Our dealers keep asking for a small six-axis arm that loads lathes and mills in job shops. We're a specialist maker, so think 400 a year, not thousands. The dealers install and service it themselves with hand tools. If it needs a backup battery, changing that mustn't lose the zero positions. I want parts and assembly under 6,000 dollars, without the controller.

It has to carry 7 kg at 911 mm, measured from the base axis to the wrist centre. Gripper and part together put their weight up to 100 mm ahead of the tool flange and 50 mm off its centre. Repeatability is ±0.05 mm. The base and wrist axes should do at least 375°/s, the shoulder and elbow 250°/s. The base turns 300° or more, and the arm must be able to go over the top and work behind itself without turning the base. Keep it within 260 mm across the joints, so it gets through a machine's side door, and under 55 kg, so two people can lift it onto its pedestal. Expect dust, chips and coolant mist, but no washdown. Customers want air and a few signal wires at the forearm, with no robot cables hanging outside.

Some things are fixed. The tool side is ISO 9409-1-50-4-M6. The pedestal has four M10 threads on a 165 mm square and two 8 mm dowels, at 66/88 mm and −66/−88 mm from the centre. Our controller runs on single-phase 220 V, can drive 2,200 W of motors, and its cable ends in a size 16B heavy-duty plug. For ISO 10218-1 the base axis needs a mechanical stop that halts the arm at full speed, load and reach.

---

### What 7 kg at 911 mm asks of each axis

The load's weight is 7 × 9.81 = 69 N. It lies 76 + 100 = 176 mm ahead of the wrist centre and 50 mm aside, so 183 mm from the bend axis. The links' own moments below are estimates from their masses.

| Axis | Holding torque needed | Motor and gearing | Rated / peak, N m | Speed |
|---|---|---|---|---|
| J1 base | none on a level floor | 750 W, belt 25:40, 50:1 | 99 / 281 | 420°/s |
| J2 shoulder | 69 N × 1.06 m = 73, links about 95: 168 N m | 750 W, 100:1 | 178 / 400 | 288°/s |
| J3 elbow | 69 N × 0.61 m = 42, links about 20: 62 N m | 400 W, 80:1 | 76 / 178 | 420°/s |
| J4 roll | 69 N × 0.183 m = 12.6 N m | 100 W, belt 24:34, 50:1 | 16 / 44 | 550°/s |
| J5 bend | 12.6 N m | 100 W, belt 26:24, 100:1 | 16 / 37 | 420°/s |
| J6 flange | 69 N × 0.05 m = 3.4 N m | 60 W, 50:1 | 7 / 21 | 780°/s |

J2 is the tight one. Its reducer's input limit of 4,800 rpm gives 4,800 / 100 × 6 = 288°/s, so a higher ratio would buy torque but miss 250°/s beyond 115:1. The motors add up to 2,160 W.

### Where the drives go

| Choice | Options | Outcome |
|---|---|---|
| Gears | planetary; **strain wave** | 3 arcmin of play in a planetary is 0.9 mm at the flange, against 0.05 allowed |
| J2 drive | motor outside the cheek; **coaxial inside the arm's barrel** | outside, it ends 78 + 129 = 207 mm from the mid-plane; 130 is allowed |
| J3 drive | belt up the arm; **coaxial in the elbow's barrel** | a belt to the cheek must run outside the 58 mm half-gap, but the arm's waist is only 56 to each side |
| J1 and J4 drives | coaxial motor; **belt to a hollow shaft** | a coaxial motor fills the centre, which the cables need |
| J1 stop | rigid block with pads; **post that bends** | see below |
| Links | die cast; **sand cast** | fourteen casting shapes at 400 a year don't repay dies |

### Forks that open

J2's reducer stands 33 mm out of a barrel 118 mm wide. That can't drop into a closed fork with a 120 mm gap. The right cheeks of shoulder and upper arm are therefore separate pieces. The link moves sideways onto its output, then the cheek closes the fork. Each cheek carries a support bearing (6822 at J2, 6817 at J3) on a hollow stub. Its inner ring floats, so the fork isn't strained.

The upper arm's crotch lies 152 mm below the elbow axis and its front is hollowed. J3 can then travel from 70° down to 200° over the top.

J6's motor runs through the wrist's centre. Beside its 40 mm body only 44 − 20 = 24 mm remain to the fork's outer face, and even J6's own complete reducer is 27 mm long. J5 therefore uses a flat gear set, 60 by 12.5 mm, with fork and wrist as its housing.

### Stopping J1 once

At full reach I estimate 6.9 kg m² for the links and 2.5 for motor and gearing. The load adds 7 × 1.087² = 8.3. At 7.33 rad/s, ½ × 17.7 × 7.33² = 475 J.

A block with 5 mm of give would see at least 95 kN. The turntable's cast lug, about 16 by 15 mm, would see 400 MPa of shear, more than the alloy can bear. So the stop is a mild steel post, with a blade 24 mm deep that tapers from 22 to 14 mm. It yields at about 24 × 22² / 4 × 345 / 100 = 10 kN and bends sideways in a well of its own. A blade of 20 by 18 mm would yield at 5.6 kN, and I estimate that the weakest bar would take 530 J. In a runaway that is too little: the drive may push on through 530 / (5,600 × 0.117) = 0.81 rad, where its 281 N m add about 227 J and make it 702 J. At the same strain in its skin, a blade takes energy in proportion to its depth and thickness, so this one takes 530 × 24 / 20 × 22 / 18 = 777 J. Over 777 / (10,000 × 0.117) = 0.66 rad the drive adds about 187 J. The sum is 662 J, which leaves 17% for my estimates, and the post must pass its crash test.

The strongest S355, at 630 MPa, would push with 18 kN. That is 75 MPa of shear in the lug, whose bending is still to be worked out and may call for a wider one, and 18 × 0.122 = 2.2 kN m at the foot's sole, where the two M10, at 40 kN each, hold 40 × (0.056 + 0.010) = 2.6 kN m.

The drive's own peak is 281 / 0.117 = 2.4 kN. That puts about 124 MPa in the blade, which stays straight. After a crash its two M10 are undone from below, through the rear opening, and the post is lifted out.

### Pieces, materials and processes

Iron is out: just 10 kg of the aluminium castings would become 27 kg, and 48 kg would become 65.

| Pieces | Material | Process | What it asks of the shape |
|---|---|---|---|
| Base, shoulder, upper arm, elbow, forearm and wrist, with the cheeks and covers | A356 | sand cast, seats milled | 3% draft, main walls 4 to 8 mm, cored hollows |
| Base ring, elbow ring, motor adapters | 6061-T6 | turned | related pilots in one chucking |
| J1 motor plate, J4 bracket | 6061-T6 | milled | tool access from few sides |
| Stop post | S355 | milled | grain along the blade |
| J2 dog, J5 gear plate | C45 | milled | flat bar |
| J5 nut plate and gear stub, wrist stub, output hub, tool flange | C45 | turned | round bodies, holes added |
| Bottom and connector plates, cell hatch, J5 motor plate | S235 | laser cut, tapped | flat |
| Hatch plate, wrist lid | 5052-H32 | laser cut | flat |
| Cable clamps | DC01 | laser cut, bent | open bends |
| Cable sleeves, liners | acetal | turned | smooth bores |
| Cable guides | PA12 | powder printed | pegs without tooling |
| Gaskets, stop plugs | NBR, foam | cut from sheet | flat |
| Encoder board | FR4 | printed circuit | flat |

Motors with brakes and multi-turn encoders, reducers, belts, bearings, seals and the 16B connector are bought. Reducer sizes and ratings must be confirmed on the supplier's drawings.

### Fourteen lines through turning joints

Fourteen lines rise through a 30 mm sleeve in J1. Thirteen are tied round a printed sleeve over the J2 motor's brake, and eleven over J3's; they loop freely behind the right-hand covers. Seven go on through J4: six on a 4.7 mm radius round an earth lead. With 4.5 mm cables that makes a bundle 13.9 mm across, and the narrowest bore is 15 mm. A loose coil in the elbow shares out J4's twist. J6's two leads have inline plugs, so they can be changed as wearing parts once the J6 drive is drawn out of the wrist. An air coupling and a signal socket sit on top of the forearm.

### Assembly and dealer service

The arm builds up from the base. J2, J3 and J6 go in as cartridges of motor, adapter and reducer. J1's belt is drawn tight by two jack screws behind the rear plate; J4's motor is jacked up and shimmed.

The backup cell sits on its own hatch. It is changed with the controller on, which keeps feeding the encoders, and with the stop button pressed, which takes the torque off all six drives and sets their brakes while the dealer's hands are at the base. Each axis has marks for a zeroing gauge.

### Check against the brief

| Target | Verdict |
|---|---|
| 7 kg at 911 mm, weight 100 mm ahead and 50 aside | not shown: at rest J2 needs about 168 of its 178 N m, and 95 of that is an estimate. The links' moment and a working cycle must be worked out; if the torque at rest or the cycle's root mean square exceeds 178, the links must get lighter |
| ±0.05 mm | to be tested |
| 375°/s base and wrist, 250°/s shoulder and elbow | met: lowest are 420 and 288 |
| 300° base turn; work behind itself | met: 340°; J3 reaches 200° over the top |
| 260 mm across the joints | met: 234 |
| 55 kg | met by estimate: 48 |
| Dust, chips, mist | seals, gaskets and sealant fitted; to be tested |
| Air and signals at the forearm, robot cables inside | met: a 4 mm air tube and four signal cores; all cables run inside the links |
| Tool flange, pedestal, 16B plug | met: four M6 on a 50 mm circle; 165 mm square, dowels at 66/88; 16B housing |
| 220 V, 2,200 W | met: 2,160 W |
| ISO 10218-1 base stop | to be type-tested; by estimate the post takes 777 J, against 662 if the drive keeps pushing |
| Battery change keeps zero | met, with the controller on |
| Service with hand tools | met for cell, stop post and J6 leads; the J1 and J4 belts are slow, see below |
| 6,000 dollars | not costed, so quotes are needed; sand castings, laser-cut plates and bought drives serve it |

These weak spots stay open:
- Fast cycles at full reach must be limited by the controller, as J2 has little torque left. Whether slower cycles will do is for the buyer to say.
- The J2, J3 and J5 stops are meant for their drives' peak torque, which needs a sum for each, but won't hold every full-speed run. J4 and J6 have no stops. All five need safety-rated limits in the controller.
- A J1 crash may damage its reducer, above all with the arm folded: the post pushes on its bearing with up to 18 kN. If the maker allows less, J1 needs a larger one.
- The J1 and J4 belts encircle the harness, which has to be drawn out to change them. The dealers must be asked if they can live with that.
- The wrist's two bearing seats are bored from opposite sides and need an alignment check.
- Cable life is untested, and needs a flexing and twisting test before release.

design.py (build123d, millimetres) builds the pieces and their assembly, and ends with product, the parts list, where each made piece names the folder of its shop programs. Part 1 of 5:

FILE: design.py
"""Six-axis industrial arm, 7 kg at 911 mm: sand-cast links, AC servos with brakes, strain wave reducers.

Each link has a frame of its own: x forward, y to the robot's left, z up the link.
The left side of every fork carries the drive, the right side the support bearing and the harness.
"""

import math
from bisect import bisect
from functools import cache
from itertools import accumulate, groupby
from typing import NamedTuple

from build123d import *


# ---- Axes
J2_X, J2_Z, UPPER_ARM, J4_OFFSET, FOREARM, TOOL = 25, 395, 455, 35, 430, 76
POSE = {"J1": 0, "J2": -30, "J3": 40, "J4": 0, "J5": 0, "J6": 0}  # from upper arm upright, forearm level
RANGE = {"J1": (-170, 170), "J2": (-80, 135), "J3": (-200, 70), "J4": (-190, 190), "J5": (-120, 120), "J6": (-360, 360)}
OVERRUN = {"J1": 1, "J2": 2, "J5": 2}  # from the end of a range to its buffer; J3's two are met after 1, J4 and J6 end in the controller

# ---- Shop sizes
DRAFT = 0.03  # slope of cast walls
LEAD = 0.5  # lead-in chamfer
PILOT_PLAY, WIDE_PLAY, RING_PLAY = 0.04, 0.06, 0.1  # play of a pilot: to 100 across, over, and the base ring's, which no second bearing opposes
RING_GRIP, SMALL_RING_GRIP, INPUT_RING_GRIP = 0.03, 0.015, 0.008  # interference of a bearing's outer ring: at J2 and J3, in the wrist, and in the steel seats of J5's input
JOURNAL_PLAY, END_FLOAT = 0.02, 0.5  # at J2 and J3 the support bearing's inner ring floats on its stub, so that the fork is not strained
SEAM = 0.5  # gap beside a cover
PITCH = {2.5: 0.45, 3: 0.5, 4: 0.7, 5: 0.8, 6: 1, 8: 1.25, 10: 1.5, 12: 1, 20: 1.5}  # M12 and M20 are the fittings' fine threads
CLEARANCE = {2.5: 2.9, 3: 3.4, 4: 4.5, 5: 5.5, 6: 6.6, 8: 9, 10: 11}
DOWEL, DOWEL_LENGTH = 6, 12
CLOCK_PIN, CLOCK_DEPTH, CLOCK_HOLE, HUB_PIN = (3, 16), 6, 3.1, (3, 8)  # dowels that clock the reducers, hub and flange
CLOCK_ZONE = 0.1  # J1's reducer is ordered with its pin hole in this zone of position, taken from its pilot
DOWEL_SLOT, SLOT_PLAY = 0.5, 0.02  # a cheek's second dowel lies in a slot that points to the first: its travel, and its play across
PIN_HEAD, PIN_LAND, PIN_WAIST, PIN_PLAY = 4, 0.8, 3.2, 0.02  # the hub's pins stand beside pilots, so their heads are diamonds that bear only round the axis
PIN_TIGHT = 0.01  # their shanks are p6, in H7
ZERO_MARK, ZERO_HOLE = 4, (3, 2)  # each axis is zeroed by a gauge across two slots (J2, J3, J5) or two holes (J1, J4, J6)


class Motor(NamedTuple):
    """AC servo with brake and encoder; the flange's face is z = 0, the shaft points to +z."""
    frame: float
    corner_d: float
    flange: float
    pilot: float
    pcd: float
    screw: float
    shaft: float
    shaft_length: float
    key: float
    end_screw: float
    stator_length: float
    brake_d: float
    brake_length: float
    encoder_d: float
    encoder_length: float
    plug: float


class Reducer(NamedTuple):
    """Strain wave unit with its crossed roller bearing; the flange begins at z = 0, the output faces +z."""
    d: float
    flange: float
    pcd: float
    screws: int
    screw: float
    pilot: float
    pilot_length: float
    collar: float
    collar_end: float
    output: float
    length: float
    out_pcd: float
    out_screws: int
    out_screw: float
    out_bore: float
    teeth_d: float
    wave: tuple
    cup_end: float
    hub: float
    neck: tuple = ()  # diameter and end of the housing beyond the lip seal's land


class Hollow(NamedTuple):
    """A reducer's hollow input shaft. It runs in two ball bearings and two lip seals, one of each in the housing's nose and in the output."""
    bore: float
    number: str
    bearing: tuple
    seal: tuple
    nose: float
    pulley_seat: float


class GearSet(NamedTuple):
    """Flat strain wave gear set, without housing or bearings; the circular spline's outer face is z = 0, the cup's boss faces +z."""
    d: float
    width: float
    pcd: float
    screws: int
    screw: float
    length: float
    teeth_d: float
    boss: tuple  # diameter, thickness, bore
    out_pcd: float
    out_screws: int
    out_screw: float


class Belt(NamedTuple):
    """HTD stage."""
    pitch: float
    driver: int
    driven: int
    length: float
    width: float
    tip: float  # pitch line above the pulley's tips
    back: float
    rim: float
    start: float  # motor's face to the pulleys


# ---- Drives
# Motors have the standard flanges and a shaft seal; the 40 frame's shafts are ordered short.
# J5's alone is a flat gear set, for which fork and wrist are the housing; at 100 : 1 it bears 16 N m, and 37 at the peak.
MOTOR_750 = Motor(80, 104, 9, 70, 90, 5, 19, 35, 6, 6, 56, 76, 44, 44, 29, 14)
MOTOR_400 = Motor(60, 80, 6, 50, 70, 4, 14, 30, 5, 5, 52, 56, 42, 34, 24, 10)
MOTOR_100 = Motor(40, 51.5, 4.5, 30, 46, 3, 8, 12, 3, 3, 44, 39, 24, 26, 22, 11)
MOTOR_60, MOTOR_PILOT, MOTOR_CORD = MOTOR_100._replace(shaft_length=16, stator_length=32), 3, 1  # height of the pilots, and their O-rings
SIZE_32 = Reducer(142, 14, 132, 12, 5, 106, 10, 120, 26, 90, 50, 55, 8, 10, 35, 82, (-6, 8), 33, 32, (112, 46))
HOLLOW_32 = Reducer(142, 14, 132, 12, 5, 106, 29, 120, 26, 90, 31, 56, 8, 8, 34.2, 82, (-25, -11), 14, 50)  # J1's: the same cup, with the flange nearer the output
SIZE_25 = Reducer(110, 12, 102, 12, 4, 82, 9, 90, 22, 66, 40, 42, 8, 8, 24, 62, (-5.5, 6), 25, 22, (86, 36))
SIZE_20 = Reducer(90, 10, 84, 12, 3, 68, 17, 75, 21, 60, 24, 42, 8, 4, 19.2, 52, (-13.5, -4), 12, 30)
SIZE_17 = GearSet(60, 5, 54, 8, 3, 12.5, 44, (27, 1.7, 11), 19.5, 8, 4)
SIZE_14 = Reducer(64, 14.5, 58, 8, 3, 46, 10.5, 50, 15, 40, 16.5, 26, 6, 4, 16, 36, (-9.5, -3.5), 8.5, 14)
HOLLOW = {1: Hollow(36, "6810", (50, 65, 7), (50, 58, 4), 74, 50), 4: Hollow(21, "6806", (30, 42, 7), (30, 37, 4), 47, 25)}
HUB_START, HUB_PIN_PCD = {2: -12, 3: -12, 6: -10}, 33  # where the hubs of the motor-borne wave generators begin
J1_BELT = Belt(5, 25, 40, 290, 15, 0.57, 1.7, 1, 9)
J4_BELT = Belt(3, 24, 34, 150, 6, 0.38, 1.2, 0.6, 4.4)
J5_BELT = Belt(3, 26, 24, 330, 6, 0.38, 1.2, 0.6, 4.4)
PULLEY_HUB, HUB_NECK, J1_HUB, J4_HUB, J1_SET, WRIST_SET = 8, 1, 34, 42, (5, 6), (3, 4)  # hubs of J1's motor pulley and J4's driven one; set screws
INPUT_KEY, INPUT_THREAD, PULLEY_WEB, J1_PULLEY_SCREWS = 3, 7, 2.5, (44, 6)  # J4's and J5's driven pulleys are keyed; J1's and J5's have a web that is screwed to the shaft's end
J2_BEARING, J3_BEARING, J5_BEARING = (110, 140, 16), (85, 110, 13), (35, 44, 5)  # 6822, 6817, 6707, with C3 play
GEAR_BEARING, INPUT_BEARING, PILOT_BEARING = (50, 62, 6), (10, 19, 5), (5, 11, 3)  # 6710 round the J5 cup; 6800 and 618/5, with C3 play, on either side of its wave generator
INPUT_SHOULDER, PILOT_SLIP = 12.5, 0.01  # the 6800 alone locates J5's input: the end screw clamps it between this shoulder and the pulley's boss, and the 618/5 floats on a g6 journal
SEAL_32, SEAL_25, SEAL_20, END_CAP = (120, 135, 6), (90, 105, 5), (75, 88, 5), (52, 7)
GREASE_CAP = {2: 7, 3: 7, 6: 4}  # width of the cap in each output's bore
J1_SEAT_Z, J2_SEAT_Y, J3_SEAT_Y, J4_SEAT_X, J6_SEAT_X = 211, 42, 42, 167, 45
J1_MOTOR_Z, J4_MOTOR_X = 144, 120
J2_ADAPTER, J3_ADAPTER, J6_ADAPTER = (116, 6, 18, 2), (90, 5, 16, 1.5), (52, 5, 20, 1)  # cup, flange, depth, O-ring's cord
J1_SLEEVE, J4_SLEEVE = (34, 30, 44, 2, 89, 15, 0), (19, 16, 26, 1.5, 67, 7.5, 0.08)  # outside, bore, flange, its thickness, length below and above it, interference above
LINER, LINER_PLAY, LINER_SCREWS = (1.5, 9, 3, 1.5), 0.2, 3  # acetal liners of the J2 and J3 stubs: wall, flange's width and thickness, depth of its seat
GUIDE_GAP, GUIDE_WALL, GUIDE_SHORT, GUIDE_PEG = 0.5, 1.2, 6, (3.5, 4.5)  # J2 and J3 cable guides: air round the brake, wall, short of its rear, pegs
GUIDE_LEG, GUIDE_FOOT, GUIDE_SCREW = (18, 3), (12.5, 4), 8.5  # foot and screw from the motor's side
J4_GUIDE, J4_GUIDE_FOOT, J4_SADDLE = (19, 15, 29, 42, 2), (26, 8, 3), [(-5, -5.5, 4.5), (5, -5.5, 4.5)]  # tube, bore, its length, saddle's length, lip; foot, its ears, thickness

# ---- Base
BASE_D, BASE_H, BASE_WALL, BASE_FLANGE = 204, 203, 8, 20
FOOT, FOOT_H, FOOT_CORNER, FOOT_FILLET, FOOT_RELIEF, FOOT_GAP = 196, 18, 17, 5, 4, 110
FOOT_PITCH, FOOT_DOWEL, FOOT_SEAT = 165, (66, 88), (74.5, 71.5, 3)  # bolt seats: inner corner, walls, depth; 22 clear for an ISO 7089 M10 washer
BOX_END, BOX_WALL, BOX_FLANGE, BOX_BLEND = -170, 7, 13, 5
BOX_OUTLINE = [(46, 29, 14), (-114, 103, 190), (46, 177, 14), (0, 152, 40), (-46, 177, 14), (114, 103, 190), (-46, 29, 14), (0, 54, 40)]  # circles y, z, r
BASE_MOUTH, BASE_HATCH, BOTTOM_D, BOTTOM_PCD, BASE_PLATE, PLATE = 160, 152, 180, 166, 4, 3
GASKET, GASKET_GAP = 1.5, 1.2  # free, and squeezed by a fifth
LEDGE_SCREWS, LEDGE_Y, LEDGE_H, LEDGE_PAD, J1_PLATE = [(-24, 62), (-40, 54)], 46, 14, 4, 8
LEDGE_HOLE, LEDGE_SEAT = 8, (15, 1.5)  # the wide holes let the J1 motor slide 1 each way
JACK_X, JACK_Y, JACK_RIB = -135, 47, 8  # two screws behind the rear plate draw the J1 belt tight; their rib ties the stop's well to the box's sides
MOTOR_WELL = (52, 12.5)  # in the bottom flange, round the J1 encoder: diameter, floor
RING_D, RING_H, RING_WEB, RING_SPIGOT, RING_PCD, RING_EDGE = 226, 18, 11, 9, 184, 2
# The J1 stop is a mild steel blade, socketed in the floor of a well in the base. It holds the drive's peak torque unharmed.
# It stops a run at full speed, load and reach (ISO 10218-1) by bending sideways, and is then renewed with its pads.
STOP_X, STOP_Z, STOP_FOOT, STOP_BOLT_Y, STOP_PLAY = -128, 108, (25, 66, 11, 22), 23, 0.1  # foot: length, width, corner, height
STOP_SOCKET, STOP_BOSS, STOP_BOSS_TAPER = 10, 20, 0.2  # socket's depth; floor under it, through which two M10 come up, where a bent blade cannot cover them
STOP_BLADE, STOP_NECK_Z = (24, 22, 14, 5.5), 220  # depth, thickness at the root and at the neck, root's fillet
STOP_NOSE, STOP_TOP, STOP_RELIEF, STOP_PAD = 111, 248, 10, (14, 16)  # nose's radius, 3 clear of the turntable's trimmed rim; degrees; pads' length, height
STOP_AIR, STOP_WALL, STOP_PLUG, STOP_PLUG_Z = 2, 6, 6, 184  # the well's air round the foot, its wall, and the foam that keeps chips out of it
STOP_MOUTH = [(-116, 42, 6), (STOP_X, 27, 16), (STOP_X, -27, 16), (-116, -42, 6)]  # circles x, y, r
STOP_FLARE = [(26, 170, 6), (76, 220, 6), (-76, 220, 6), (-26, 170, 6)]  # circles y, z, r
CONNECTOR_AT, CONNECTOR, CONNECTOR_HOLES, CONNECTOR_CUT = (-37, 88), (43, 113, 29, 6), (32, 103), (35, 86)  # size 16B
LEVER_PIN = (24, 20, 5)  # along, above the plate, diameter
PLATE_SCREWS = [(30, 21.5), (64.5, 60), (64.5, 146), (30, 184.5)]
BOARD_AT, BOARD, BOARD_HOLES, STANDOFF = (25, 94), (52, 100, 1.6), (44, 92), 12
BATTERY_AT, HOLDER, HOLDER_HOLES, CELL = (0, 162), (58, 17, 12), 66, (14.5, 50)
CELL_HATCH, CELL_WINDOW, CELL_HATCH_HOLES = (102, 30, 5), (76, 20, 2), 89
AIR_AT, EARTH_AT, EARTH_LUG, BASE_CLAMP_X = (-5, 36), (30, 36), 2, 34

# ---- Shoulder. Rows: along, from, to, half width, fullness two ways, crown of the side
TURNTABLE_Z, TURNTABLE_TOP, POCKET_Z, POCKET_R = 222, 241, 284, 8
RIM_LIMIT = 108  # the mill takes off whatever the cast rim has beyond this radius
SHOULDER_R, SHOULDER_GAP, SHOULDER_SPLIT, COVER_WALL = 83.5, 60, 78, 4.5
SHOULDER_ROWS = [(216, -107, 107, 107, 14, 14, 1), (232, -107, 107, 107, 14, 14, 1), (238, -104, 104, 107, 14, 14, 1),
                 (244, -93, 91, 107, 14, 14, 1), (251, -83, 79, 107, 14, 14, 1), (263, -74, 70, 107, 14, 14, 1),
                 (280, -72, 67, 107, 14, 14, 1), (298, -72, 67, 109, 12, 13, 0.95), (316, -73, 72, 113, 8, 12, 0.7),
                 (335, -72, 83, 116, 5.5, 12, 0.35), (354, -69, 97, 117, 4.6, 12, 0.1), (374, -63, 105, 117, 4.3, 12, 0)]
SHOULDER_CROWN = (117, 117, 117, 115, 110, 103, 97)  # half widths round the top
SHOULDER_SCREWS, SHOULDER_NOTCH, SHOULDER_NOTCH_Y = [(98, 395), (20, 468), (-49, 395), (58, 312), (-63, 312), (58, 249), (-61, 249)], 12, 82
LUG, LUG_W, LUG_BLEND, LUG_EDGE = [(100, 222.5), (124, 222.5), (124, 229), (108, 238), (100, 238)], 16, 4, 2
HATCH, HATCH_PLATE, HATCH_PAD, HATCH_SCREWS = (-46, 34, 68, 14), (-54, 39, 82, 5), 2, [(34, 36), (-49, 36)]  # from, to, width, corner
SHOULDER_ROOM, SHOULDER_WINDOW = ((-52, 52), (-38, 52), (256, 278)), (40, 22, 268)
CHEEK_BOLTS, CHEEK_DOWEL, CHEEK_GRIP = [(33, 254), (48, 274)], (48, 254), 9
J1_WEB, J2_WEB, HUB_D, J2_STUB_BORE, SHOULDER_CLAMP, SHOULDER_EARTH = 8, 8, 122, 102, (0, 312), (-50, 352)
CLAMP_W, CLAMP_H, CLAMP_STRAP, CLAMP_PITCH, CLAMP_SHEET = 32, (21, 13), 14, 50, 1.5  # heights: base and shoulder, arm
# J2's stop is a steel dog, let into the arm's barrel, between two long buffers. A buffer bears the drive's 400 N m at 35 MPa.
STOP_R, STOP_GROOVE, J2_BUFFER, J2_BUFFER_SECTION = 69, (18, 12), 40, (15, 11)  # groove's width, depth; buffer's degrees; its width and height, with room to bulge
DOG_AT, DOG_HEAD, DOG_FOOT, DOG_SUNK = 100, (30, 16, 11.5), (75.8, 40, 8, 10), 14  # degrees; head's degrees, width, height; foot's radius, degrees, width, height
DOG_RELIEF = 0.3  # its head stands clear of the barrel's face, so that the sole alone bears

# ---- Upper arm. Outline: circles x, z, r (hollow if negative); widths: z, half width
ARM_BARREL_R, ARM_BARREL, ARM_WALL, ARM_EDGE = 83, 59, 6, 8
ARM_OUTLINE = [(0, 0, ARM_BARREL_R - 0.5), (322, 208, -300), (522, 224, -500), (0, UPPER_ARM, 65.5), (530, 330, 601), (-268, 95, -200)]
ARM_WIDTHS = [(-100, 56), (0, 56), (100, 56), (150, 56), (175, 57), (207, 60), (245, 67), (280, 77), (305, 84), (327, 90), (363, 97), (400, 99), (455, 99), (540, 99)]
ARM_GAP, CROTCH_Z, ARM_SPLIT, ARM_CHEEK_Z, ARM_COVER_Y, ARM_COVER_Z = 58, 303, 46, 172, 89, 347
ARM_BOLTS, ARM_NOTCH = [(10, 310, 64.5), (-59, 293, 64.5), (8, 195, 53.5), (-58, 195, 53.5)], 20  # x, z, seat
ARM_BOSS = (16, 11)  # the first bolt points at the crotch's wall, so its thread lies in a boss that stands in a recess of the cheek: diameter, height
ARM_SCREWS, ARM_SCREW_Y = [(56, 467), (-5, 512), (-56, 467), (48, 413), (-61, 413), (33, 366), (-62, 366)], 93.5
ARM_DOWELS, ARM_WINDOW, ARM_CLAMP = [(-38, 184), (-12, 184)], (-25, 256, 44, 72), (-12, 384)
HEAD_POCKET, HEAD_FLOOR, TUNNEL_Z = [(0, UPPER_ARM, 52), (-46, 366, 10), (14, 366, 10)], 70, (214, 374)
J3_STUB_BORE, J3_WEB, LEFT_POCKET, ARM_COVER_ROOM = 79, 6, (-16, 376, 80, 40), (100, 95)
CROTCH_BEVEL = (15, 0.15)  # the crotch flares toward the front, to clear the elbow's neck: from x, slope

# ---- Elbow; its x axis is J4
ELBOW_BARREL_R, ELBOW_BARREL, ELBOW_WALL, ELBOW_END, ELBOW_RING_END, NECK_D = 64, 57, 5, 162, 183, 106
ELBOW_ROWS = [(-62, -42, 6, 36, 2.5, 3, 0), (-60, -50, 20, 44, 2.5, 3, 0), (-52, -60, 38, 51, 2.8, 3, 0), (-36, -74, 51, 54, 3, 3, 0),
              (-10, -84, 59, 55, 3.2, 3, 0), (20, -84, 61, 55, 3.2, 3, 0), (45, -75, 62, 55, 3, 3, 0), (62, -65, 62, 55, 2.8, 2.8, 0),
              (85, -60, 62, 55, 2.6, 2.6, 0), (125, -56, 59, 55, 2.4, 2.4, 0), (150, -54, 55, 54, 2.1, 2.1, 0), (166, -53, 53, 53, 2, 2, 0)]
ELBOW_SPLIT, ELBOW_COVER_END, ELBOW_COVER_WALL, ELBOW_MOUTH, ELBOW_BLEND = 34, 146, 4, 74, 10
ELBOW_SCREWS, ELBOW_SCREW_Z = [(33, 44), (116, 40), (-30, 39)], 37.5
CAP_X, CAP_Z, CAP = (10, 68), 60, (27, 23, 7, 20)  # head, neck, height, thread
# J3's stop is a lug on the elbow's left side; its two bumpers meet the rear and the front edge of the arm's left cheek.
J3_LUG, J3_LUG_FACES, J3_LUG_TAIL, J3_LUG_ROOT = (117, -2.5, 5, 28, 90), (158, 236), 151, (30, 4.3)  # nose's x, z, radius, faces' length, top; degrees; x; root's y, ledge
BUMPER, BUMPER_Y = (30, 25, 7, 10.5), 74  # diameter, height, floor under the screw, its well
SHIM = (10, 14, 1.5)  # two jack screws lift the J4 motor until its belt is tight, and shims of 0.5 to 2.5 fill the gap
BRACKET_Z, BRACKET_SCREW, BRACKET_JACK = 8, (108, 27.5), 117.5
BRACKET, BRACKET_FOOT, BRACKET_ARCH = (21.5, 32.5, 20, 4), 8, 19.5  # feet from, to, their length, plate; it leads the motor's heat into the casting

# ---- Forearm, in the elbow's frame
FOREARM_START, FOREARM_WALL, FOREARM_WEB, FORK_R, FORK_GAP, FORK_SPLIT, SLOT_END, FORK_COVER_X = 183.5, 5, 8, 39.5, 34, 44, 362, 257
FOREARM_ROWS = [(179, -53, 53, 53, 2, 2, 0), (200, -53, 53, 53, 2.1, 2.1, 0), (230, -53, 53, 55, 3, 3, 0), (260, -54, 54, 59, 4.4, 4.6, 0),
                (300, -54, 54, 61, 5.5, 6, 0), (340, -52, 52, 61, 6, 7.5, 0), (385, -46, 46, 60, 6, 10, 0)]
FORK_TIP = (60, 60, 60, 60, 59, 57, 54)  # half widths round the tip
SCOOP = [(284, 56), (SLOT_END, 33)]
TOP_PAD, TOP_PAD_W = (222, 52, 46, 5.5, 2), 20  # low rib behind the fittings: x, z, length, height, corner; width
FORK_SCREWS, FORK_SCREW_Y, FORK_NOTCH = [(267, 43.5), (267, -43.5), (367, 41), (367, -41), (463.5, 0)], 50.5, 8
FITTING_X, FITTING_Y, FITTING_Z, FITTING, FITTING_HOLES = 275, 12, 55, (21, 3, 15, 18, 17, 12), 16  # flange, its height, body, cap, height, hole
FORK_ROOM, FORK_CEILING = [(FOREARM, 0, 33.5), (318, 22, 18.5), (276, 22, 13), (276, -22, 13), (318, -22, 18.5)], 56.5
PULLEY_ROOM = (30, 36, 57)  # milled over the two J5 pulleys: diameters, ceiling
FORK_WINDOW, J5_WINDOW, J5_PLATE, J5_PLATE_SCREWS = (305, 82, 60), (50, 46), (46, 68, 4), (14, 28)
STUB, STUB_PCD, J5_SLEEVE = (57, 3, 39, 28), 46, (24, 32, 1.5, 0.08)  # flange, its thickness, body, bore; bore, flange, its thickness, interference
GEAR_STUB, GEAR_NUT = (53, 3, 46), (5, 2, 8)  # left stub: shoulder, flange's thickness, bore; nut plate in the J5 cup: thickness, its spigot in the wrist, bore
GEAR_PLATE, GEAR_PLATE_SCREWS = (31.5, 4, 6, 10), (36, (135, 165, 195, 225))  # radius, thickness, lugs, notch for the cover's boss; radius, angles
FOREARM_EARTH, LEAD_PLUG, LEAD_PLUG_LENGTH = (358, 24), {"J6 encoder": 8, "J6 power": 10}, 26  # two sizes of plug, so that they cannot be crossed
ZERO_LUG = (4, 5, 12)

# ---- Wrist; its origin is the wrist centre
WRIST_R, WRIST_HALF, NOSE_D, NOSE_END, NOSE_FLARE = 38.5, 33, 64, 40, 0.125
J5_STOP_R, J5_GROOVE, J5_BUFFER = 30, (8, 4.5), 8  # a pin in the fork runs between two buffers: groove's width, depth; degrees
J5_STOP_PIN = (DOWEL, 14)  # it is captive between the groove's floor and the stub's flange, which laps its hole
TAIL, TAIL_END, TAIL_SCREWS, TAIL_HATCH = (60, 54, 8), -56, (23, 20), 34
WRIST_ROOM, WRIST_CHANNEL = (-46, 24, 42.5, 45), (-26, 19)
FLANGE_D, FLANGE_H, FLANGE_RECESS, FLANGE_PCD, FLANGE_CLOCK = 63, 8, (31.5, 6), 50, 18  # ISO 9409-1-50-4-M6
OUTPUT_HUB, FLANGE_SPIGOT = (5, 44, 2.5), (38, 1.5)  # disc, boss, its height

X, Y, Z = Vector(1, 0, 0), Vector(0, 1, 0), Vector(0, 0, 1)


def pitch_d(belt, teeth):
    return teeth * belt.pitch / math.pi


def centres(belt):
    """Distance between the two pulleys of a belt."""
    straight = belt.length - belt.pitch * (belt.driver + belt.driven) / 2
    step = pitch_d(belt, belt.driven - belt.driver)
    return round((straight + math.sqrt(straight**2 - 2 * step**2)) / 4, 2)


# ---- Seats of the drives: z along the axis, toward the output or along the motor's shaft
J1_SEAT = Plane((0, 0, J1_SEAT_Z), X, Z)
J2_SEAT = Plane((0, J2_SEAT_Y, 0), X, Y)
J2_OUT = Plane((J2_X, J2_SEAT_Y, J2_Z), X, Y)
J3_SEAT = Plane((0, J3_SEAT_Y, -J4_OFFSET), X, Y)
J3_OUT = Plane((0, J3_SEAT_Y, UPPER_ARM), X, Y)
J4_SEAT = Plane((J4_SEAT_X, 0, 0), Y, X)
J5_SEAT_Y = FORK_GAP + GEAR_STUB[1] + SIZE_17.width
J5_SEAT = Plane((FOREARM, J5_SEAT_Y, 0), X, -Y)
J5_OUT = Plane((0, J5_SEAT_Y, 0), X, -Y)
J6_SEAT = Plane((J6_SEAT_X, 0, 0), Y, X)
J1_MOTOR = Plane((-centres(J1_BELT), 0, J1_MOTOR_Z), X, Z)
J4_MOTOR = Plane((J4_MOTOR_X, 0, centres(J4_BELT)), Y, X)
J5_MOTOR = Plane((FOREARM - centres(J5_BELT), FORK_SPLIT, 0), X, Y)
STUB_SEAT = Plane((FOREARM, -FORK_SPLIT, 0), X, Y)
HUB_X = TOOL - FLANGE_H - OUTPUT_HUB[0]
PLATE_X = BOX_END - GASKET_GAP


# ---- Machined features, shared with the machining programs
class Holes(NamedTuple):
    """at: points where the screw's head bears, or the mouths; out: the way the tool comes from; depth: of the full size."""
    at: list
    out: Vector
    d: float
    depth: float
    kind: str = "drill"  # drill, tap or ream
    counterbore: tuple = ()  # diameter, height above the points
    countersink: float = 0


class Bore(NamedTuple):
    """steps: diameter, depth from the mouth, lead-in chamfer."""
    at: Vector
    out: Vector
    steps: list


class Notches(NamedTuple):
    """Open slots round screw heads: at, the middle of each floor; ways, where each runs out."""
    at: list
    ways: list
    out: Vector
    width: float
    height: float
    length: float


class Slot(NamedTuple):
    """A dowel's slot: at, the middle of its mouth; way, along its length."""
    at: Vector
    way: Vector
    out: Vector
    width: float
    depth: float


class Turned(NamedTuple):
    """Steps of diameter, from, to, along z."""
    outside: list
    inside: list
    edge: float = 0  # a wider chamfer on the last outer edge


def polar(x, z, r, angle, y):
    return x + r * math.cos(math.radians(angle)), y, z + r * math.sin(math.radians(angle))


def circle(plane, z, pcd, count, start=None):
    start = 180 / count if start is None else start
    return [plane.from_local_coords(Vector(pcd / 2, 0, z).rotate(Axis.Z, start + k * 360 / count)) for k in range(count)]


def flange_circle(plane, z, unit):
    return circle(plane, z, unit.pcd, unit.screws)


def output_circle(plane, z, unit):
    return circle(plane, z, unit.out_pcd, unit.out_screws)


def motor_circle(plane, z, motor):
    return circle(plane, z, motor.pcd, 4)


def both(points):
    """The points and their images across the first coordinate."""
    return [(side * u, v) for u, v in points for side in (1, -1)]


def corners(width, height, u=0, v=0):
    return [(u + a * width / 2, v + b * height / 2) for a, b in ((1, 1), (-1, 1), (-1, -1), (1, -1))]


def oblong(u, v, width, height, r):
    """The circles of a rectangle with round corners."""
    return [(*p, r) for p in corners(width - 2 * r, height - 2 * r, u, v)]


def on_x(x, points):
    return [Vector(x, y, z) for y, z in points]


def on_y(y, points):
    return [Vector(x, y, z) for x, z in points]


def on_z(z, points):
    return [Vector(x, y, z) for x, y in points]


def across(points):
    """The points (x, y) and their images across y = 0."""
    return [(x, side * y) for x, y in points for side in (1, -1)]


def clear(at, out, screw, depth, counterbore=(), sunk=False):
    return Holes(at, out, CLEARANCE[screw], depth, "drill", counterbore, round(2.24 * screw + 0.04, 1) if sunk else 0)


def tapped(at, out, screw, depth):
    return Holes(at, out, screw, depth, "tap")


def dowelled(at, out):
    return Holes(at, out, DOWEL, DOWEL_LENGTH / 2 + 0.5, "ream")


def hole_and_slot(at, out):
    """The seats of a cheek's two dowels."""
    hole = dowelled(at[:1], out)
    return [hole, Slot(at[1], (at[0] - at[1]).normalized(), out, DOWEL + SLOT_PLAY, hole.depth)]


def clock_point(plane, z, unit):
    """Between two of a reducer's flange screws."""
    return circle(plane, z, unit.pcd, 1, 0)


def clock_seat(plane, z, unit):
    return Holes(clock_point(plane, z, unit), plane.z_dir, CLOCK_PIN[0], CLOCK_DEPTH + 0.5, "ream")


def zero_hole(at, out):
    return Holes([at], out, *ZERO_HOLE)


def output_seat(plane, unit, mouth, heads, seal, through):
    """The pocket that takes a reducer's output: room for the screw heads, the lip seal's seat and the pilot. mouth: along the plane's z."""
    neck = [(unit.neck[0] + 1, unit.neck[1] + 1 - mouth, LEAD)] if unit.neck else []
    steps = [(unit.d + 4, unit.flange + unit.screw + 1 - mouth, LEAD)] * heads + [(seal[1], unit.collar_end + 1 - mouth, LEAD), *neck, (unit.output, unit.length - mouth, LEAD)]
    return Bore(plane.from_local_coords((0, 0, mouth)), -plane.z_dir, steps + [(d, unit.length - mouth + depth, 0) for d, depth in through])


def drive_seat(plane, unit, adapter, mouth):
    """The bore that takes a cartridge of motor, adapter and reducer."""
    seat = mouth + adapter[1]
    return [Bore(plane.from_local_coords((0, 0, mouth)), plane.z_dir, [(unit.d + 2, seat, LEAD), (adapter[0], seat + 17, LEAD)]),
            tapped(flange_circle(plane, -adapter[1], unit), plane.z_dir, unit.screw, 2.3 * unit.screw), clock_seat(plane, -adapter[1], unit)]


def bearing_seat(at, bearing, shoulder):
    return Bore(at, -Y, [(bearing[1] - RING_GRIP, bearing[2] + SEAM, LEAD), (bearing[1] - 10, bearing[2] + shoulder, 0)])


# Each liner: the cheek's outer face, with z into the stub; the stub's bore, and its length from that face
LINED = {2: (Plane((J2_X, -SHOULDER_SPLIT, J2_Z), X, Y), J2_STUB_BORE, SHOULDER_SPLIT - ARM_BARREL + SEAM + J2_BEARING[2]),
         3: (Plane((0, -HEAD_FLOOR, UPPER_ARM), X, Y), J3_STUB_BORE, HEAD_FLOOR - ELBOW_BARREL + SEAM + J3_BEARING[2])}


def liner(j):
    """It covers a stub's bore and both its edges."""
    (_, bore, length), (wall, width, thickness, seat) = LINED[j], LINER
    face, end = seat - thickness, length + SEAM
    shape = Turned([(bore + 2 * width, face, seat), (bore - LINER_PLAY, seat, end)], [(bore - LINER_PLAY - 2 * wall, face, end)])
    return shape, [clear(circle(Plane.XY, face, bore + width, LINER_SCREWS), -Z, 3, thickness, sunk=True)]


def liner_seat(j):
    (plane, bore, _), (_, width, _, seat) = LINED[j], LINER
    return [Bore(plane.origin, -Y, [(bore + 2 * width + 1, seat, 0)]), tapped(circle(plane, seat, bore + width, LINER_SCREWS), -Y, 3, 6.5)]


FOOT_HOLES = corners(FOOT_PITCH, FOOT_PITCH)
LEDGE_HOLES, LEDGE_SEAT_Z = across(LEDGE_SCREWS), J1_MOTOR_Z - LEDGE_PAD - LEDGE_H + LEDGE_SEAT[1]
STOP_BOLTS, STOP_OUTLINE = across([(STOP_X, STOP_BOLT_Y)]), oblong(STOP_X, 0, *STOP_FOOT[:3])
JACK_AT = on_z(J1_MOTOR_Z + J1_PLATE / 2, across([(JACK_X, JACK_Y)]))
BASE_FEATURES = [
    Bore(Vector(0, 0, BASE_H), Z, [(BASE_MOUTH, BASE_FLANGE + 1, 1)]),
    tapped(circle(Plane.XY, BASE_H, RING_PCD, 8), Z, 6, 11),
    dowelled([Vector(RING_PCD / 2, 0, BASE_H)], Z),
    Holes(on_z(LEDGE_SEAT_Z, LEDGE_HOLES), -Z, LEDGE_HOLE, J1_MOTOR_Z - LEDGE_SEAT_Z, counterbore=(LEDGE_SEAT[0], 2 * LEDGE_SEAT[1])),
    clear(on_z(STOP_Z, STOP_BOLTS), Z, 10, STOP_BOSS),
    clear(JACK_AT, -X, 4, JACK_RIB, (9, 3)),
    clear(on_z(0, FOOT_HOLES), -Z, 10, FOOT_H),
    Holes(on_z(0, [FOOT_DOWEL, (-FOOT_DOWEL[0], -FOOT_DOWEL[1])]), -Z, 8, FOOT_H + 1, "ream"),
    Bore(Vector(0, 0, FOOT_RELIEF), -Z, [(BOTTOM_D + 1, BASE_PLATE, 0)]),
    tapped(circle(Plane.XY, FOOT_RELIEF + BASE_PLATE, BOTTOM_PCD, 6), -Z, 4, 7.5),
    tapped(on_x(BOX_END, both(PLATE_SCREWS)), -X, 4, 8.2),
]

BASE_RING = Turned([(BASE_MOUTH - RING_PLAY, -RING_SPIGOT, 0), (RING_D, 0, RING_H)],
                   [(HOLLOW_32.pilot, -RING_SPIGOT, J1_SEAT_Z - BASE_H), (HOLLOW_32.d + 2, J1_SEAT_Z - BASE_H, RING_WEB), (RING_PCD + 13, RING_WEB, RING_H)], RING_EDGE)
BASE_RING_FEATURES = [
    clear(circle(Plane.XY, RING_WEB, RING_PCD, 8), Z, 6, RING_WEB),
    tapped(flange_circle(Plane.XY, J1_SEAT_Z - BASE_H, HOLLOW_32), Z, 5, 12.5),
    Holes([Vector(RING_PCD / 2, 0, 0)], -Z, DOWEL, RING_WEB + 1, "ream"),
    clock_seat(Plane.XY, J1_SEAT_Z - BASE_H, HOLLOW_32),
    zero_hole(Vector(0, RING_D / 2, RING_H - 5), Y),
]
STOP_HOLES = tapped(on_z(STOP_Z, STOP_BOLTS), -Z, 10, STOP_FOOT[3] + 3)

HATCH_Z = POCKET_Z + HATCH_PAD
J2_WEB_Y = J2_SEAT_Y + SIZE_32.length + J2_WEB
SHOULDER_FEATURES = [
    output_seat(J1_SEAT, HOLLOW_32, TURNTABLE_Z - J1_SEAT_Z, 1, SEAL_32, [(J1_SLEEVE[2] + 0.4, J1_SLEEVE[3]), (J1_SLEEVE[0] + 0.4, J1_SLEEVE[5])]),
    clear(output_circle(J1_SEAT, HOLLOW_32.length + J1_WEB, HOLLOW_32), Z, 8, J1_WEB, (14, 7)),
    tapped(on_z(HATCH_Z, across(HATCH_SCREWS)), Z, 3, 6),
    output_seat(J2_OUT, SIZE_32, SHOULDER_GAP - J2_SEAT_Y, 1, SEAL_32, []),
    clear(output_circle(J2_OUT, SIZE_32.length + J2_WEB, SIZE_32), Y, SIZE_32.out_screw, J2_WEB),
    tapped(on_y(SHOULDER_SPLIT, SHOULDER_SCREWS), Y, 4, 7.5),
    tapped(on_y(-SHOULDER_GAP, both(CHEEK_BOLTS)), -Y, 8, 13),
    dowelled(on_y(-SHOULDER_GAP, both([CHEEK_DOWEL])), -Y),
    Notches([Vector(J2_X + SHOULDER_R - 2.5, SHOULDER_GAP + ZERO_MARK, J2_Z)], [X], -Y, ZERO_MARK, ZERO_MARK, 4),
    zero_hole(Vector(0, SHOULDER_ROWS[0][3], TURNTABLE_Z + 5), Y),
]
SHOULDER_CLAMP_HOLES = [(SHOULDER_CLAMP[0] + side * CLAMP_PITCH / 2, SHOULDER_CLAMP[1]) for side in (1, -1)]
SHOULDER_CHEEK_FEATURES = [
    clear(on_y(-SHOULDER_GAP - CHEEK_GRIP, both(CHEEK_BOLTS)), -Y, 8, CHEEK_GRIP, (14, SHOULDER_SPLIT - SHOULDER_GAP - CHEEK_GRIP)),
    tapped(on_y(-SHOULDER_SPLIT, SHOULDER_SCREWS + SHOULDER_CLAMP_HOLES + [SHOULDER_EARTH]), -Y, 4, 8),
    *hole_and_slot(on_y(-SHOULDER_GAP, both([CHEEK_DOWEL])), Y),
    *liner_seat(2),
]
SHOULDER_WAYS = [Z if z > J2_Z else X * math.copysign(1, x) for x, z in SHOULDER_SCREWS]


def shoulder_cover_features(side):
    at = on_y(side * SHOULDER_NOTCH_Y, SHOULDER_SCREWS)
    return [Notches(at, SHOULDER_WAYS, Y * side, SHOULDER_NOTCH, 34, 16), clear(at, Y * side, 4, SHOULDER_NOTCH_Y - SHOULDER_SPLIT)]


DOG_SCREWS = [polar(0, 0, DOG_FOOT[0], DOG_AT + way * DOG_FOOT[1] / 2, 0)[::2] for way in (1, -1)]
ARM_BOLT_SEATS = [Vector(x, -y, z) for x, z, y in ARM_BOLTS]
ARM_BOSS_AT = Vector(ARM_BOLT_SEATS[0].X, -ARM_SPLIT, ARM_BOLT_SEATS[0].Z)
ARM_FEATURES = [
    *drive_seat(J2_SEAT, SIZE_32, J2_ADAPTER, ARM_BARREL - J2_SEAT_Y),
    bearing_seat(Vector(0, -ARM_BARREL, 0), J2_BEARING, 8),
    Notches([Vector(ARM_BARREL_R - 2.5, ARM_BARREL - ZERO_MARK, 0)], [X], Y, ZERO_MARK, ZERO_MARK, 4),
    tapped([ARM_BOSS_AT - Y * ARM_BOSS[1]], -Y, 8, 13),
    tapped(on_y(-ARM_SPLIT, [(x, z) for x, z, _ in ARM_BOLTS[1:]]), -Y, 8, 13),
    dowelled(on_y(-ARM_SPLIT, ARM_DOWELS), -Y),
    output_seat(J3_OUT, SIZE_25, ARM_GAP - J3_SEAT_Y, 1, SEAL_25, []),
    clear(output_circle(J3_OUT, SIZE_25.length + J3_WEB, SIZE_25), Y, SIZE_25.out_screw, J3_WEB, (14, 2)),
    tapped(on_y(ARM_COVER_Y, ARM_SCREWS), Y, 3, 7.5),
    Notches([Vector(2.5 - ELBOW_BARREL_R, ARM_GAP + ZERO_MARK, UPPER_ARM)], [-X], -Y, ZERO_MARK, ZERO_MARK, 5),
    tapped(on_y(DOG_SUNK - ARM_BARREL, DOG_SCREWS), -Y, 4, 10.5),
]
DOG_SOLE = DOG_SUNK - ARM_BARREL  # the dog is drawn with its middle on the x axis
DOG_HOLES = clear([Vector(polar(0, 0, DOG_FOOT[0], way * DOG_FOOT[1] / 2, DOG_SOLE - DOG_FOOT[3])) for way in (1, -1)], -Y, 4, DOG_FOOT[3])
ARM_CLAMP_HOLES = [(ARM_CLAMP[0] + side * CLAMP_PITCH / 2, ARM_CLAMP[1]) for side in (1, -1)]
ARM_CHEEK_FEATURES = [
    Notches(ARM_BOLT_SEATS, [X * math.copysign(1, p.X) for p in ARM_BOLT_SEATS], -Y, ARM_NOTCH, 34, 24),
    clear(ARM_BOLT_SEATS[:2], -Y, 8, ARM_BOLTS[0][2] - ARM_SPLIT),
    clear(ARM_BOLT_SEATS[2:], -Y, 8, ARM_BOLTS[2][2] - ARM_SPLIT),
    tapped(on_y(-ARM_COVER_Y, ARM_SCREWS), -Y, 3, 7.5),
    tapped(on_y(-HEAD_FLOOR, ARM_CLAMP_HOLES), -Y, 4, 7.6),
    Bore(ARM_BOSS_AT, Y, [(ARM_BOSS[0] + 2 * SEAM, ARM_BOSS[1] + SEAM, LEAD)]),
    *hole_and_slot(on_y(-ARM_SPLIT, ARM_DOWELS), Y),
    *liner_seat(3),
]


def arm_cover_features(side):
    at = on_y(side * ARM_SCREW_Y, ARM_SCREWS)
    ways = [Z if p.Z > UPPER_ARM + 50 else X * math.copysign(1, p.X) for p in at]
    return [Notches(at, ways, Y * side, 6, 7, 8), clear(at, Y * side, 3, ARM_SCREW_Y - ARM_COVER_Y)]


BUMPER_WAYS = [Vector(polar(0, 0, 1, angle, 0)) for angle in J3_LUG_FACES]
J3_LUG_EDGES = [J3_LUG_FACES[0] - 90, J3_LUG_FACES[1] + 90]  # the ways in which the faces run from the nose
BUMPER_AT = [Vector(polar(*J3_LUG[:2], J3_LUG[3] / 2, angle, BUMPER_Y)) + way * J3_LUG[2] for angle, way in zip(J3_LUG_EDGES, BUMPER_WAYS)]
ELBOW_FEATURES = [
    *drive_seat(J3_SEAT, SIZE_25, J3_ADAPTER, ELBOW_BARREL - J3_SEAT_Y),
    bearing_seat(Vector(0, -ELBOW_BARREL, -J4_OFFSET), J3_BEARING, 7),
    Bore(Vector(ELBOW_END, 0, 0), X, [(ELBOW_MOUTH, ELBOW_END - ELBOW_COVER_END, LEAD)]),
    tapped(flange_circle(J4_SEAT, ELBOW_END - J4_SEAT_X, SIZE_20), X, 3, 6.5),
    clock_seat(J4_SEAT, ELBOW_END - J4_SEAT_X, SIZE_20),
    tapped(on_z(ELBOW_SPLIT, across(ELBOW_SCREWS)), Z, 3, 6),
    tapped(on_z(BRACKET_Z, across([BRACKET_SCREW])), Z, 4, 8.5),
    Notches([Vector(2.5 - ELBOW_BARREL_R, ELBOW_BARREL - ZERO_MARK, -J4_OFFSET)], [-X], Y, ZERO_MARK, ZERO_MARK, 4),
    *(tapped([at], way, 6, 11) for at, way in zip(BUMPER_AT, BUMPER_WAYS)),
]
ELBOW_COVER_SEATS = on_z(ELBOW_SCREW_Z, across(ELBOW_SCREWS))
ELBOW_COVER_FEATURES = [
    Notches(ELBOW_COVER_SEATS, [Y * math.copysign(1, p.Y) for p in ELBOW_COVER_SEATS], Z, 6, 17, 10),
    clear(ELBOW_COVER_SEATS, Z, 3, ELBOW_SCREW_Z - ELBOW_SPLIT),
    Holes([Vector(x, 0, CAP_Z) for x in CAP_X], Z, CAP[3], 9, "tap", (CAP[1] + 1, 3)),
]

ELBOW_RING = Turned([(ELBOW_MOUTH - PILOT_PLAY, -3, 0), (NECK_D, 0, ELBOW_RING_END - ELBOW_END)],
                    [(SIZE_20.pilot, -3, J4_SEAT_X - ELBOW_END), (SIZE_20.d + 1, J4_SEAT_X - ELBOW_END, ELBOW_RING_END - ELBOW_END)])
ELBOW_RING_FEATURES = [clear(flange_circle(Plane.XY, J4_SEAT_X - ELBOW_END, SIZE_20), Z, 3, J4_SEAT_X - ELBOW_END),
                       Holes(clock_point(Plane.XY, J4_SEAT_X - ELBOW_END, SIZE_20), Z, CLOCK_HOLE, J4_SEAT_X - ELBOW_END),
                       zero_hole(Vector(NECK_D / 2, 0, ELBOW_RING_END - ELBOW_END - 5), X)]

J4_WEB_X = J4_SEAT_X + SIZE_20.length + FOREARM_WEB
FITTINGS = across([(FITTING_X, FITTING_Y)])
FITTING_SCREWS = [p for x, y in FITTINGS for p in corners(FITTING_HOLES, FITTING_HOLES, x, y)]
J5_PLATE_HOLES = corners(2 * J5_PLATE_SCREWS[0], 2 * J5_PLATE_SCREWS[1])
GEAR_PLATE_LUGS = [polar(0, 0, GEAR_PLATE_SCREWS[0], angle, 0)[::2] for angle in GEAR_PLATE_SCREWS[1]]
J4_GUIDE_SCREWS = both([(SIZE_20.out_pcd / 2, 0)])  # between the heads of the output's screws
FOREARM_FEATURES = [
    output_seat(J4_SEAT, SIZE_20, FOREARM_START - J4_SEAT_X, 0, SEAL_20, [(J4_SLEEVE[2] + 0.4, J4_SLEEVE[3]), (J4_SLEEVE[0], FOREARM_WEB + 3)]),
    clear(output_circle(J4_SEAT, SIZE_20.length, SIZE_20), -X, 4, FOREARM_WEB + 2),
    Bore(Vector(SLOT_END, 0, 0), X, [(END_CAP[0], FOREARM_WEB + 1, 0)]),
    Holes([Vector(J4_WEB_X, 0, 0)], X, 0, 0, counterbore=(50, 3)),
    Bore(Vector(FOREARM, FORK_SPLIT, 0), Y, [(SIZE_17.d, FORK_SPLIT - FORK_GAP + 1, LEAD)]),
    tapped([p + X * FOREARM for p in on_y(FORK_SPLIT, GEAR_PLATE_LUGS)], Y, 4, FORK_SPLIT - FORK_GAP + 1.5),
    tapped(on_y(FORK_SPLIT, FORK_SCREWS), Y, 3, 7),
    tapped([J5_MOTOR.from_local_coords(p) for p in J5_PLATE_HOLES], Y, 3, 7),
    Bore(STUB_SEAT.origin, -Y, [(STUB[2], FORK_SPLIT - FORK_GAP + 1, LEAD)]),
    tapped(circle(STUB_SEAT, 0, STUB_PCD, 4), -Y, 3, 7),
    tapped(on_y(-FORK_SPLIT, FORK_SCREWS), -Y, 3, 7),
    Holes(on_z(FITTING_Z, FITTINGS), Z, FITTING[5], 10),
    tapped(on_z(FITTING_Z, FITTING_SCREWS), Z, 2.5, 5.8),
    tapped(on_y(-FORK_SPLIT, [FOREARM_EARTH]), -Y, 4, 7.5),
    Holes([Vector(FOREARM - J5_STOP_R, -FORK_SPLIT, 0)], -Y, DOWEL, FORK_SPLIT - FORK_GAP + 1, "ream"),
    Notches([Vector(FOREARM + FORK_R + ZERO_MARK / 2, SEAM - FORK_GAP, 0)], [X], -Y, ZERO_MARK, ZERO_LUG[1] + 1, 4),
    zero_hole(Vector(FOREARM_START + 5, NECK_D / 2 + SEAM, 0), Y),
    tapped(on_x(J4_WEB_X - FOREARM_WEB, J4_GUIDE_SCREWS), -X, 3, FOREARM_WEB + 3),
]
FORK_COVER_SEATS = on_y(FORK_SCREW_Y, FORK_SCREWS)
FORK_COVER_FEATURES = [
    Notches(FORK_COVER_SEATS, [Z * math.copysign(1, p.Z) if p.Z else X for p in FORK_COVER_SEATS], Y, FORK_NOTCH, 12, 8),
    clear(FORK_COVER_SEATS, Y, 3, FORK_SCREW_Y - FORK_SPLIT),
]
PULLEY_POCKETS = [Bore(Vector(x, FORK_CEILING - 2, 0), -Y, [(d, PULLEY_ROOM[2] - FORK_CEILING + 2, 0)]) for x, d in zip((J5_MOTOR.origin.X, FOREARM), PULLEY_ROOM)]
STUB_LENGTH, STUB_END = FORK_SPLIT - WRIST_HALF + SEAM - END_FLOAT, FORK_SPLIT - WRIST_HALF + SEAM + J5_BEARING[2]
WRIST_STUB = Turned([(STUB[0], -STUB[1], 0), (STUB[2] - PILOT_PLAY, 0, STUB_LENGTH), (J5_BEARING[0] - JOURNAL_PLAY, STUB_LENGTH, STUB_END)],
                    [(STUB[3], -STUB[1], STUB_END)])
WRIST_STUB_FEATURES = [clear(circle(Plane.XY, -STUB[1], STUB_PCD, 4), -Z, 3, STUB[1], sunk=True)]
STUB_LINER = Turned([(J5_SLEEVE[1], -STUB[1] - J5_SLEEVE[2], -STUB[1]), (STUB[3] + J5_SLEEVE[3], -STUB[1], STUB_END)], [(J5_SLEEVE[0], -STUB[1] - J5_SLEEVE[2], STUB_END)])

# The J5 gear's own pieces, drawn from the circular spline's outer face, with z toward the wrist.
# Plate, spline and left stub are screwed into one stack, which the ear's bore centres; the two stubs' shoulders locate the wrist between them.
GEAR_PLATE_SOLE, STUB_SHOULDER = J5_SEAT_Y - FORK_SPLIT, J5_SEAT_Y - FORK_GAP + SEAM
GEAR_PLATE_TOP, GEAR_STUB_END = GEAR_PLATE_SOLE - GEAR_PLATE[1], STUB_SHOULDER + GEAR_BEARING[2]
GEAR_PLATE_OUTLINE = [(0, 0, GEAR_PLATE[0]), *((*p, GEAR_PLATE[2]) for p in GEAR_PLATE_LUGS)]
GEAR_PLATE_FEATURES = [Bore(Z * 0, Z, [(GEAR_STUB[2], SEAM, 0), (INPUT_BEARING[1] - INPUT_RING_GRIP, INPUT_BEARING[2], 0.3), (INPUT_BEARING[1] - 2, SEAM - GEAR_PLATE_TOP, 0)]),
                       Notches([Vector(FORK_SCREWS[-1][0] - FOREARM, 0, GEAR_PLATE_TOP - SEAM)], [X], Z, GEAR_PLATE[3], SEAM - GEAR_PLATE_TOP, 6),
                       clear(flange_circle(Plane.XY, GEAR_PLATE_TOP, SIZE_17), -Z, SIZE_17.screw, -GEAR_PLATE_TOP, sunk=True),
                       clear(on_z(GEAR_PLATE_TOP, GEAR_PLATE_LUGS), -Z, 4, GEAR_PLATE[1], sunk=True)]
LEFT_STUB = Turned([(SIZE_17.d - JOURNAL_PLAY, SIZE_17.width, STUB_SHOULDER - SEAM), (GEAR_STUB[0], STUB_SHOULDER - SEAM, STUB_SHOULDER),
                    (GEAR_BEARING[0] - JOURNAL_PLAY, STUB_SHOULDER, GEAR_STUB_END)], [(GEAR_STUB[2], SIZE_17.width, GEAR_STUB_END)])
LEFT_STUB_FEATURES = [tapped(flange_circle(Plane.XY, SIZE_17.width, SIZE_17), -Z, SIZE_17.screw, GEAR_STUB[1] + 1)]
CUP_FLOOR = SIZE_17.length - SIZE_17.boss[1]
NUT_FACE, NUT_END = CUP_FLOOR - GEAR_NUT[0], SIZE_17.length + GEAR_NUT[1]
NUT_PLATE = Turned([(SIZE_17.boss[0], NUT_FACE, CUP_FLOOR), (SIZE_17.boss[2] - JOURNAL_PLAY, CUP_FLOOR, NUT_END)], [(GEAR_NUT[2], NUT_FACE, NUT_END)])
NUT_PLATE_FEATURES = [Bore(Z * NUT_FACE, -Z, [(PILOT_BEARING[1] - INPUT_RING_GRIP, PILOT_BEARING[2], 0.3)]),
                      tapped(output_circle(Plane.XY, NUT_FACE, SIZE_17), -Z, SIZE_17.out_screw, GEAR_NUT[0] + 1.5)]

J5_OUTPUT_Y, J5_GRIP, GEAR_SEAT_Y = J5_SEAT_Y - SIZE_17.length, 4, J5_SEAT_Y - GEAR_STUB_END
GEAR_SEAT = Bore(Y * WRIST_HALF, Y, [(GEAR_BEARING[1] - SMALL_RING_GRIP, WRIST_HALF - GEAR_SEAT_Y, LEAD), (GEAR_BEARING[1] - 4, WRIST_HALF - GEAR_SEAT_Y + SEAM, 0)])
GEAR_BOSSES = [(SIZE_17.boss[0], J5_OUTPUT_Y), (SIZE_17.teeth_d, J5_OUTPUT_Y - 1)]  # under the cup's boss, and clear of its diaphragm
TAIL_CORNERS, TAIL_RIDGE = oblong(0, 0, *TAIL), TAIL[1] / 2 - TAIL[2] + 0.5
TAIL_OUTLINE = [TAIL_CORNERS[0], (0, TAIL_RIDGE, TAIL[2]), *TAIL_CORNERS[1:3], (0, -TAIL_RIDGE, TAIL[2]), TAIL_CORNERS[3]]  # drafted from y = 0
TAIL_HOLES = corners(2 * TAIL_SCREWS[0], 2 * TAIL_SCREWS[1])
WRIST_FEATURES = [
    Bore(Y * J5_OUTPUT_Y, Y, [(SIZE_17.boss[2], GEAR_NUT[1] + SEAM, 0)]),
    Bore(Vector(0, -WRIST_HALF, 0), -Y, [(J5_BEARING[1] - SMALL_RING_GRIP, J5_BEARING[2] + SEAM, LEAD), (J5_BEARING[1] - 4, 13, 0)]),
    clear(output_circle(J5_OUT, SIZE_17.length + J5_GRIP, SIZE_17), -Y, SIZE_17.out_screw, J5_GRIP),
    Bore(Vector(NOSE_END, 0, 0), X, [(J6_ADAPTER[0], NOSE_END - WRIST_ROOM[1] + 1, LEAD)]),
    tapped(flange_circle(J6_SEAT, NOSE_END - J6_SEAT_X, SIZE_14), X, 3, 7),
    tapped(on_x(TAIL_END, TAIL_HOLES), -X, 3, 6),
    clock_seat(J6_SEAT, NOSE_END - J6_SEAT_X, SIZE_14),
    Holes([Y * (J5_OUTPUT_Y - J5_GRIP)], -Y, 0, 0, counterbore=(SIZE_17.boss[0] + 1, 6)),
    Notches([Vector(NOSE_END - 1, 2.5 - WRIST_HALF, 0)], [X], -Y, ZERO_MARK, 2.5, 4),
]


def guide_screws(z, motor):
    return circle(Plane.XY, z, motor.frame + 2 * GUIDE_SCREW, 2, 90 * (motor is MOTOR_400))


def adapter(unit, motor, sizes):
    """Cup between a motor and its reducer, with z = 0 at the reducer's seat and a corner groove for an O-ring at each end."""
    cup, flange, depth, cord = sizes
    floor, groove, back = -unit.pilot_length - 0.3, -0.77 * cord, 0.77 * MOTOR_CORD - depth
    inside = [(motor.pilot + 2.8 * MOTOR_CORD, -depth, back), (motor.pilot, back, floor), (unit.pilot, floor, groove), (unit.pilot + 2.8 * cord, groove, 0)]
    blind = motor.pcd + motor.screw > unit.pilot
    holes = [clear(flange_circle(Plane.XY, 0, unit), Z, unit.screw, flange), Holes(clock_point(Plane.XY, 0, unit), Z, CLOCK_HOLE, flange),
             tapped(motor_circle(Plane.XY, -depth, motor), -Z, motor.screw, 2.1 * motor.screw if blind else floor + depth + 2 * PITCH[motor.screw])]
    return Turned([(cup - (WIDE_PLAY if cup > 100 else PILOT_PLAY), -depth, -flange), (unit.d, -flange, 0)], inside), holes + [tapped(guide_screws(-depth, motor), -Z, 3, floor + depth + 1)] * (not blind)


def sleeve(sizes):
    outside, bore, flange, thickness, below, above, grip = sizes
    return Turned([(outside, -below, 0), (flange, 0, thickness), (outside + grip, thickness, above)], [(bore, -below, above)])


# Hub and flange: z = 0 is the rear face of the hub's disc.
HUB_SEAT, HUB_FRONT = J6_SEAT_X + SIZE_14.length - HUB_X, OUTPUT_HUB[0]
HUB_FLOOR, FLANGE_FACE = HUB_FRONT - FLANGE_SPIGOT[1], HUB_FRONT + FLANGE_H
HUB = Turned([(OUTPUT_HUB[1], -OUTPUT_HUB[2], 0), (FLANGE_D, 0, HUB_FRONT)],
             [(SIZE_14.output, -OUTPUT_HUB[2], HUB_SEAT), (12, HUB_SEAT, HUB_FLOOR), (FLANGE_SPIGOT[0], HUB_FLOOR, HUB_FRONT)])
FLANGE_SCREWS = circle(Plane.XY, FLANGE_FACE - 3.5, FLANGE_PCD, 8, FLANGE_CLOCK + 22.5)
HUB_PINS = [*circle(Plane.XY, HUB_SEAT, HUB_PIN_PCD, 1, 0), *circle(Plane.XY, HUB_FRONT, FLANGE_PCD, 1, FLANGE_CLOCK + 45)]  # into the reducer, and into the flange
HUB_PIN_OUT = 3.5
HUB_FEATURES = [clear(output_circle(Plane.XY, HUB_FLOOR, SIZE_14), Z, 4, HUB_FLOOR - HUB_SEAT, sunk=True),
                tapped(on_z(HUB_FRONT, [(p.X, p.Y) for p in FLANGE_SCREWS]), Z, 3, HUB_FRONT + 1),
                Holes(HUB_PINS[:1], -Z, HUB_PIN[0], HUB_FLOOR - HUB_SEAT + 1, "ream"), Holes(HUB_PINS[1:], Z, HUB_PIN[0], HUB_FRONT + 1, "ream"),
                zero_hole(Vector(FLANGE_D / 2, 0, HUB_FRONT / 2), X)]
FLANGE = Turned([(FLANGE_SPIGOT[0] - PILOT_PLAY, HUB_FLOOR + 0.2, HUB_FRONT), (FLANGE_D - 0.02, HUB_FRONT, FLANGE_FACE)],
                [(FLANGE_RECESS[0], FLANGE_FACE - FLANGE_RECESS[1], FLANGE_FACE)])
FLANGE_FEATURES = [clear(FLANGE_SCREWS, Z, 3, FLANGE_H - 3.5, (6, 3.5)),
                   tapped(circle(Plane.XY, FLANGE_FACE, FLANGE_PCD, 4, FLANGE_CLOCK), Z, 6, FLANGE_H + 2),
                   Holes(circle(Plane.XY, FLANGE_FACE, FLANGE_PCD, 1, FLANGE_CLOCK + 225), Z, 6, FLANGE_H + 1, "ream"),
                   Holes(HUB_PINS[1:], -Z, PIN_HEAD, HUB_PIN_OUT + 0.2, "ream")]


# ---- Shapes that the pieces are built from
FAR = 600


def slab(x=(-FAR, FAR), y=(-FAR, FAR), z=(-FAR, FAR)):
    x, y, z = sorted(x), sorted(y), sorted(z)
    return Solid.make_box(x[1] - x[0], y[1] - y[0], z[1] - z[0], Plane((x[0], y[0], z[0])))


def spun(profile):
    """A solid of revolution about z through points (r, z)."""
    points = [p for p, q in zip(profile, profile[1:] + profile[:1]) if math.dist(p, q) > 1e-6]
    return Solid.revolve(Face(Wire.make_polygon([(r, 0, z) for r, z in points])), 360, Axis.Z)


def post(at, out, d, length, taper=0.0):
    """A cylinder from a point; with taper its radius falls by that slope."""
    plane = Plane(at, z_dir=out)
    return Solid.make_cone(d / 2, d / 2 - taper * length, length, plane) if taper else Solid.make_cylinder(d / 2, length, plane)


def outline(circles, inset=0.0):
    """Circles (u, v, r) joined by their tangents, anticlockwise; a negative radius is a hollow."""
    rounds, lines = [(Vector(u, v), r - inset) for u, v, r in circles], []
    for (a, ra), (b, rb) in zip(rounds, rounds[1:] + rounds[:1]):
        normal = (b - a).normalized().rotate(Axis.Z, -math.degrees(math.acos((ra - rb) / (b - a).length)))
        lines.append((a + normal * ra, b + normal * rb))
    return Wire([edge for (a, b), (c, _) in zip(lines, lines[1:] + lines[:1]) for edge in (Edge.make_line(a, b), Edge.make_tangent_arc(b, b - a, c))])


def prism(circles, axis, start, end, inset=0.0, taper=0.0):
    """An outline drawn along an axis, "x" (y, z), "y" (x, z) or "z" (x, y); taper narrows it toward the end."""
    plane, way = {"x": (Plane.YZ, 1), "y": (Plane.XZ, -1), "z": (Plane.XY, 1)}[axis]
    first = plane.offset(way * start) * outline(circles, inset)
    if taper:
        return Solid.make_loft([first, plane.offset(way * end) * outline(circles, inset + taper * abs(end - start))], True)
    return Solid.extrude(Face(first), plane.z_dir * way * (end - start))
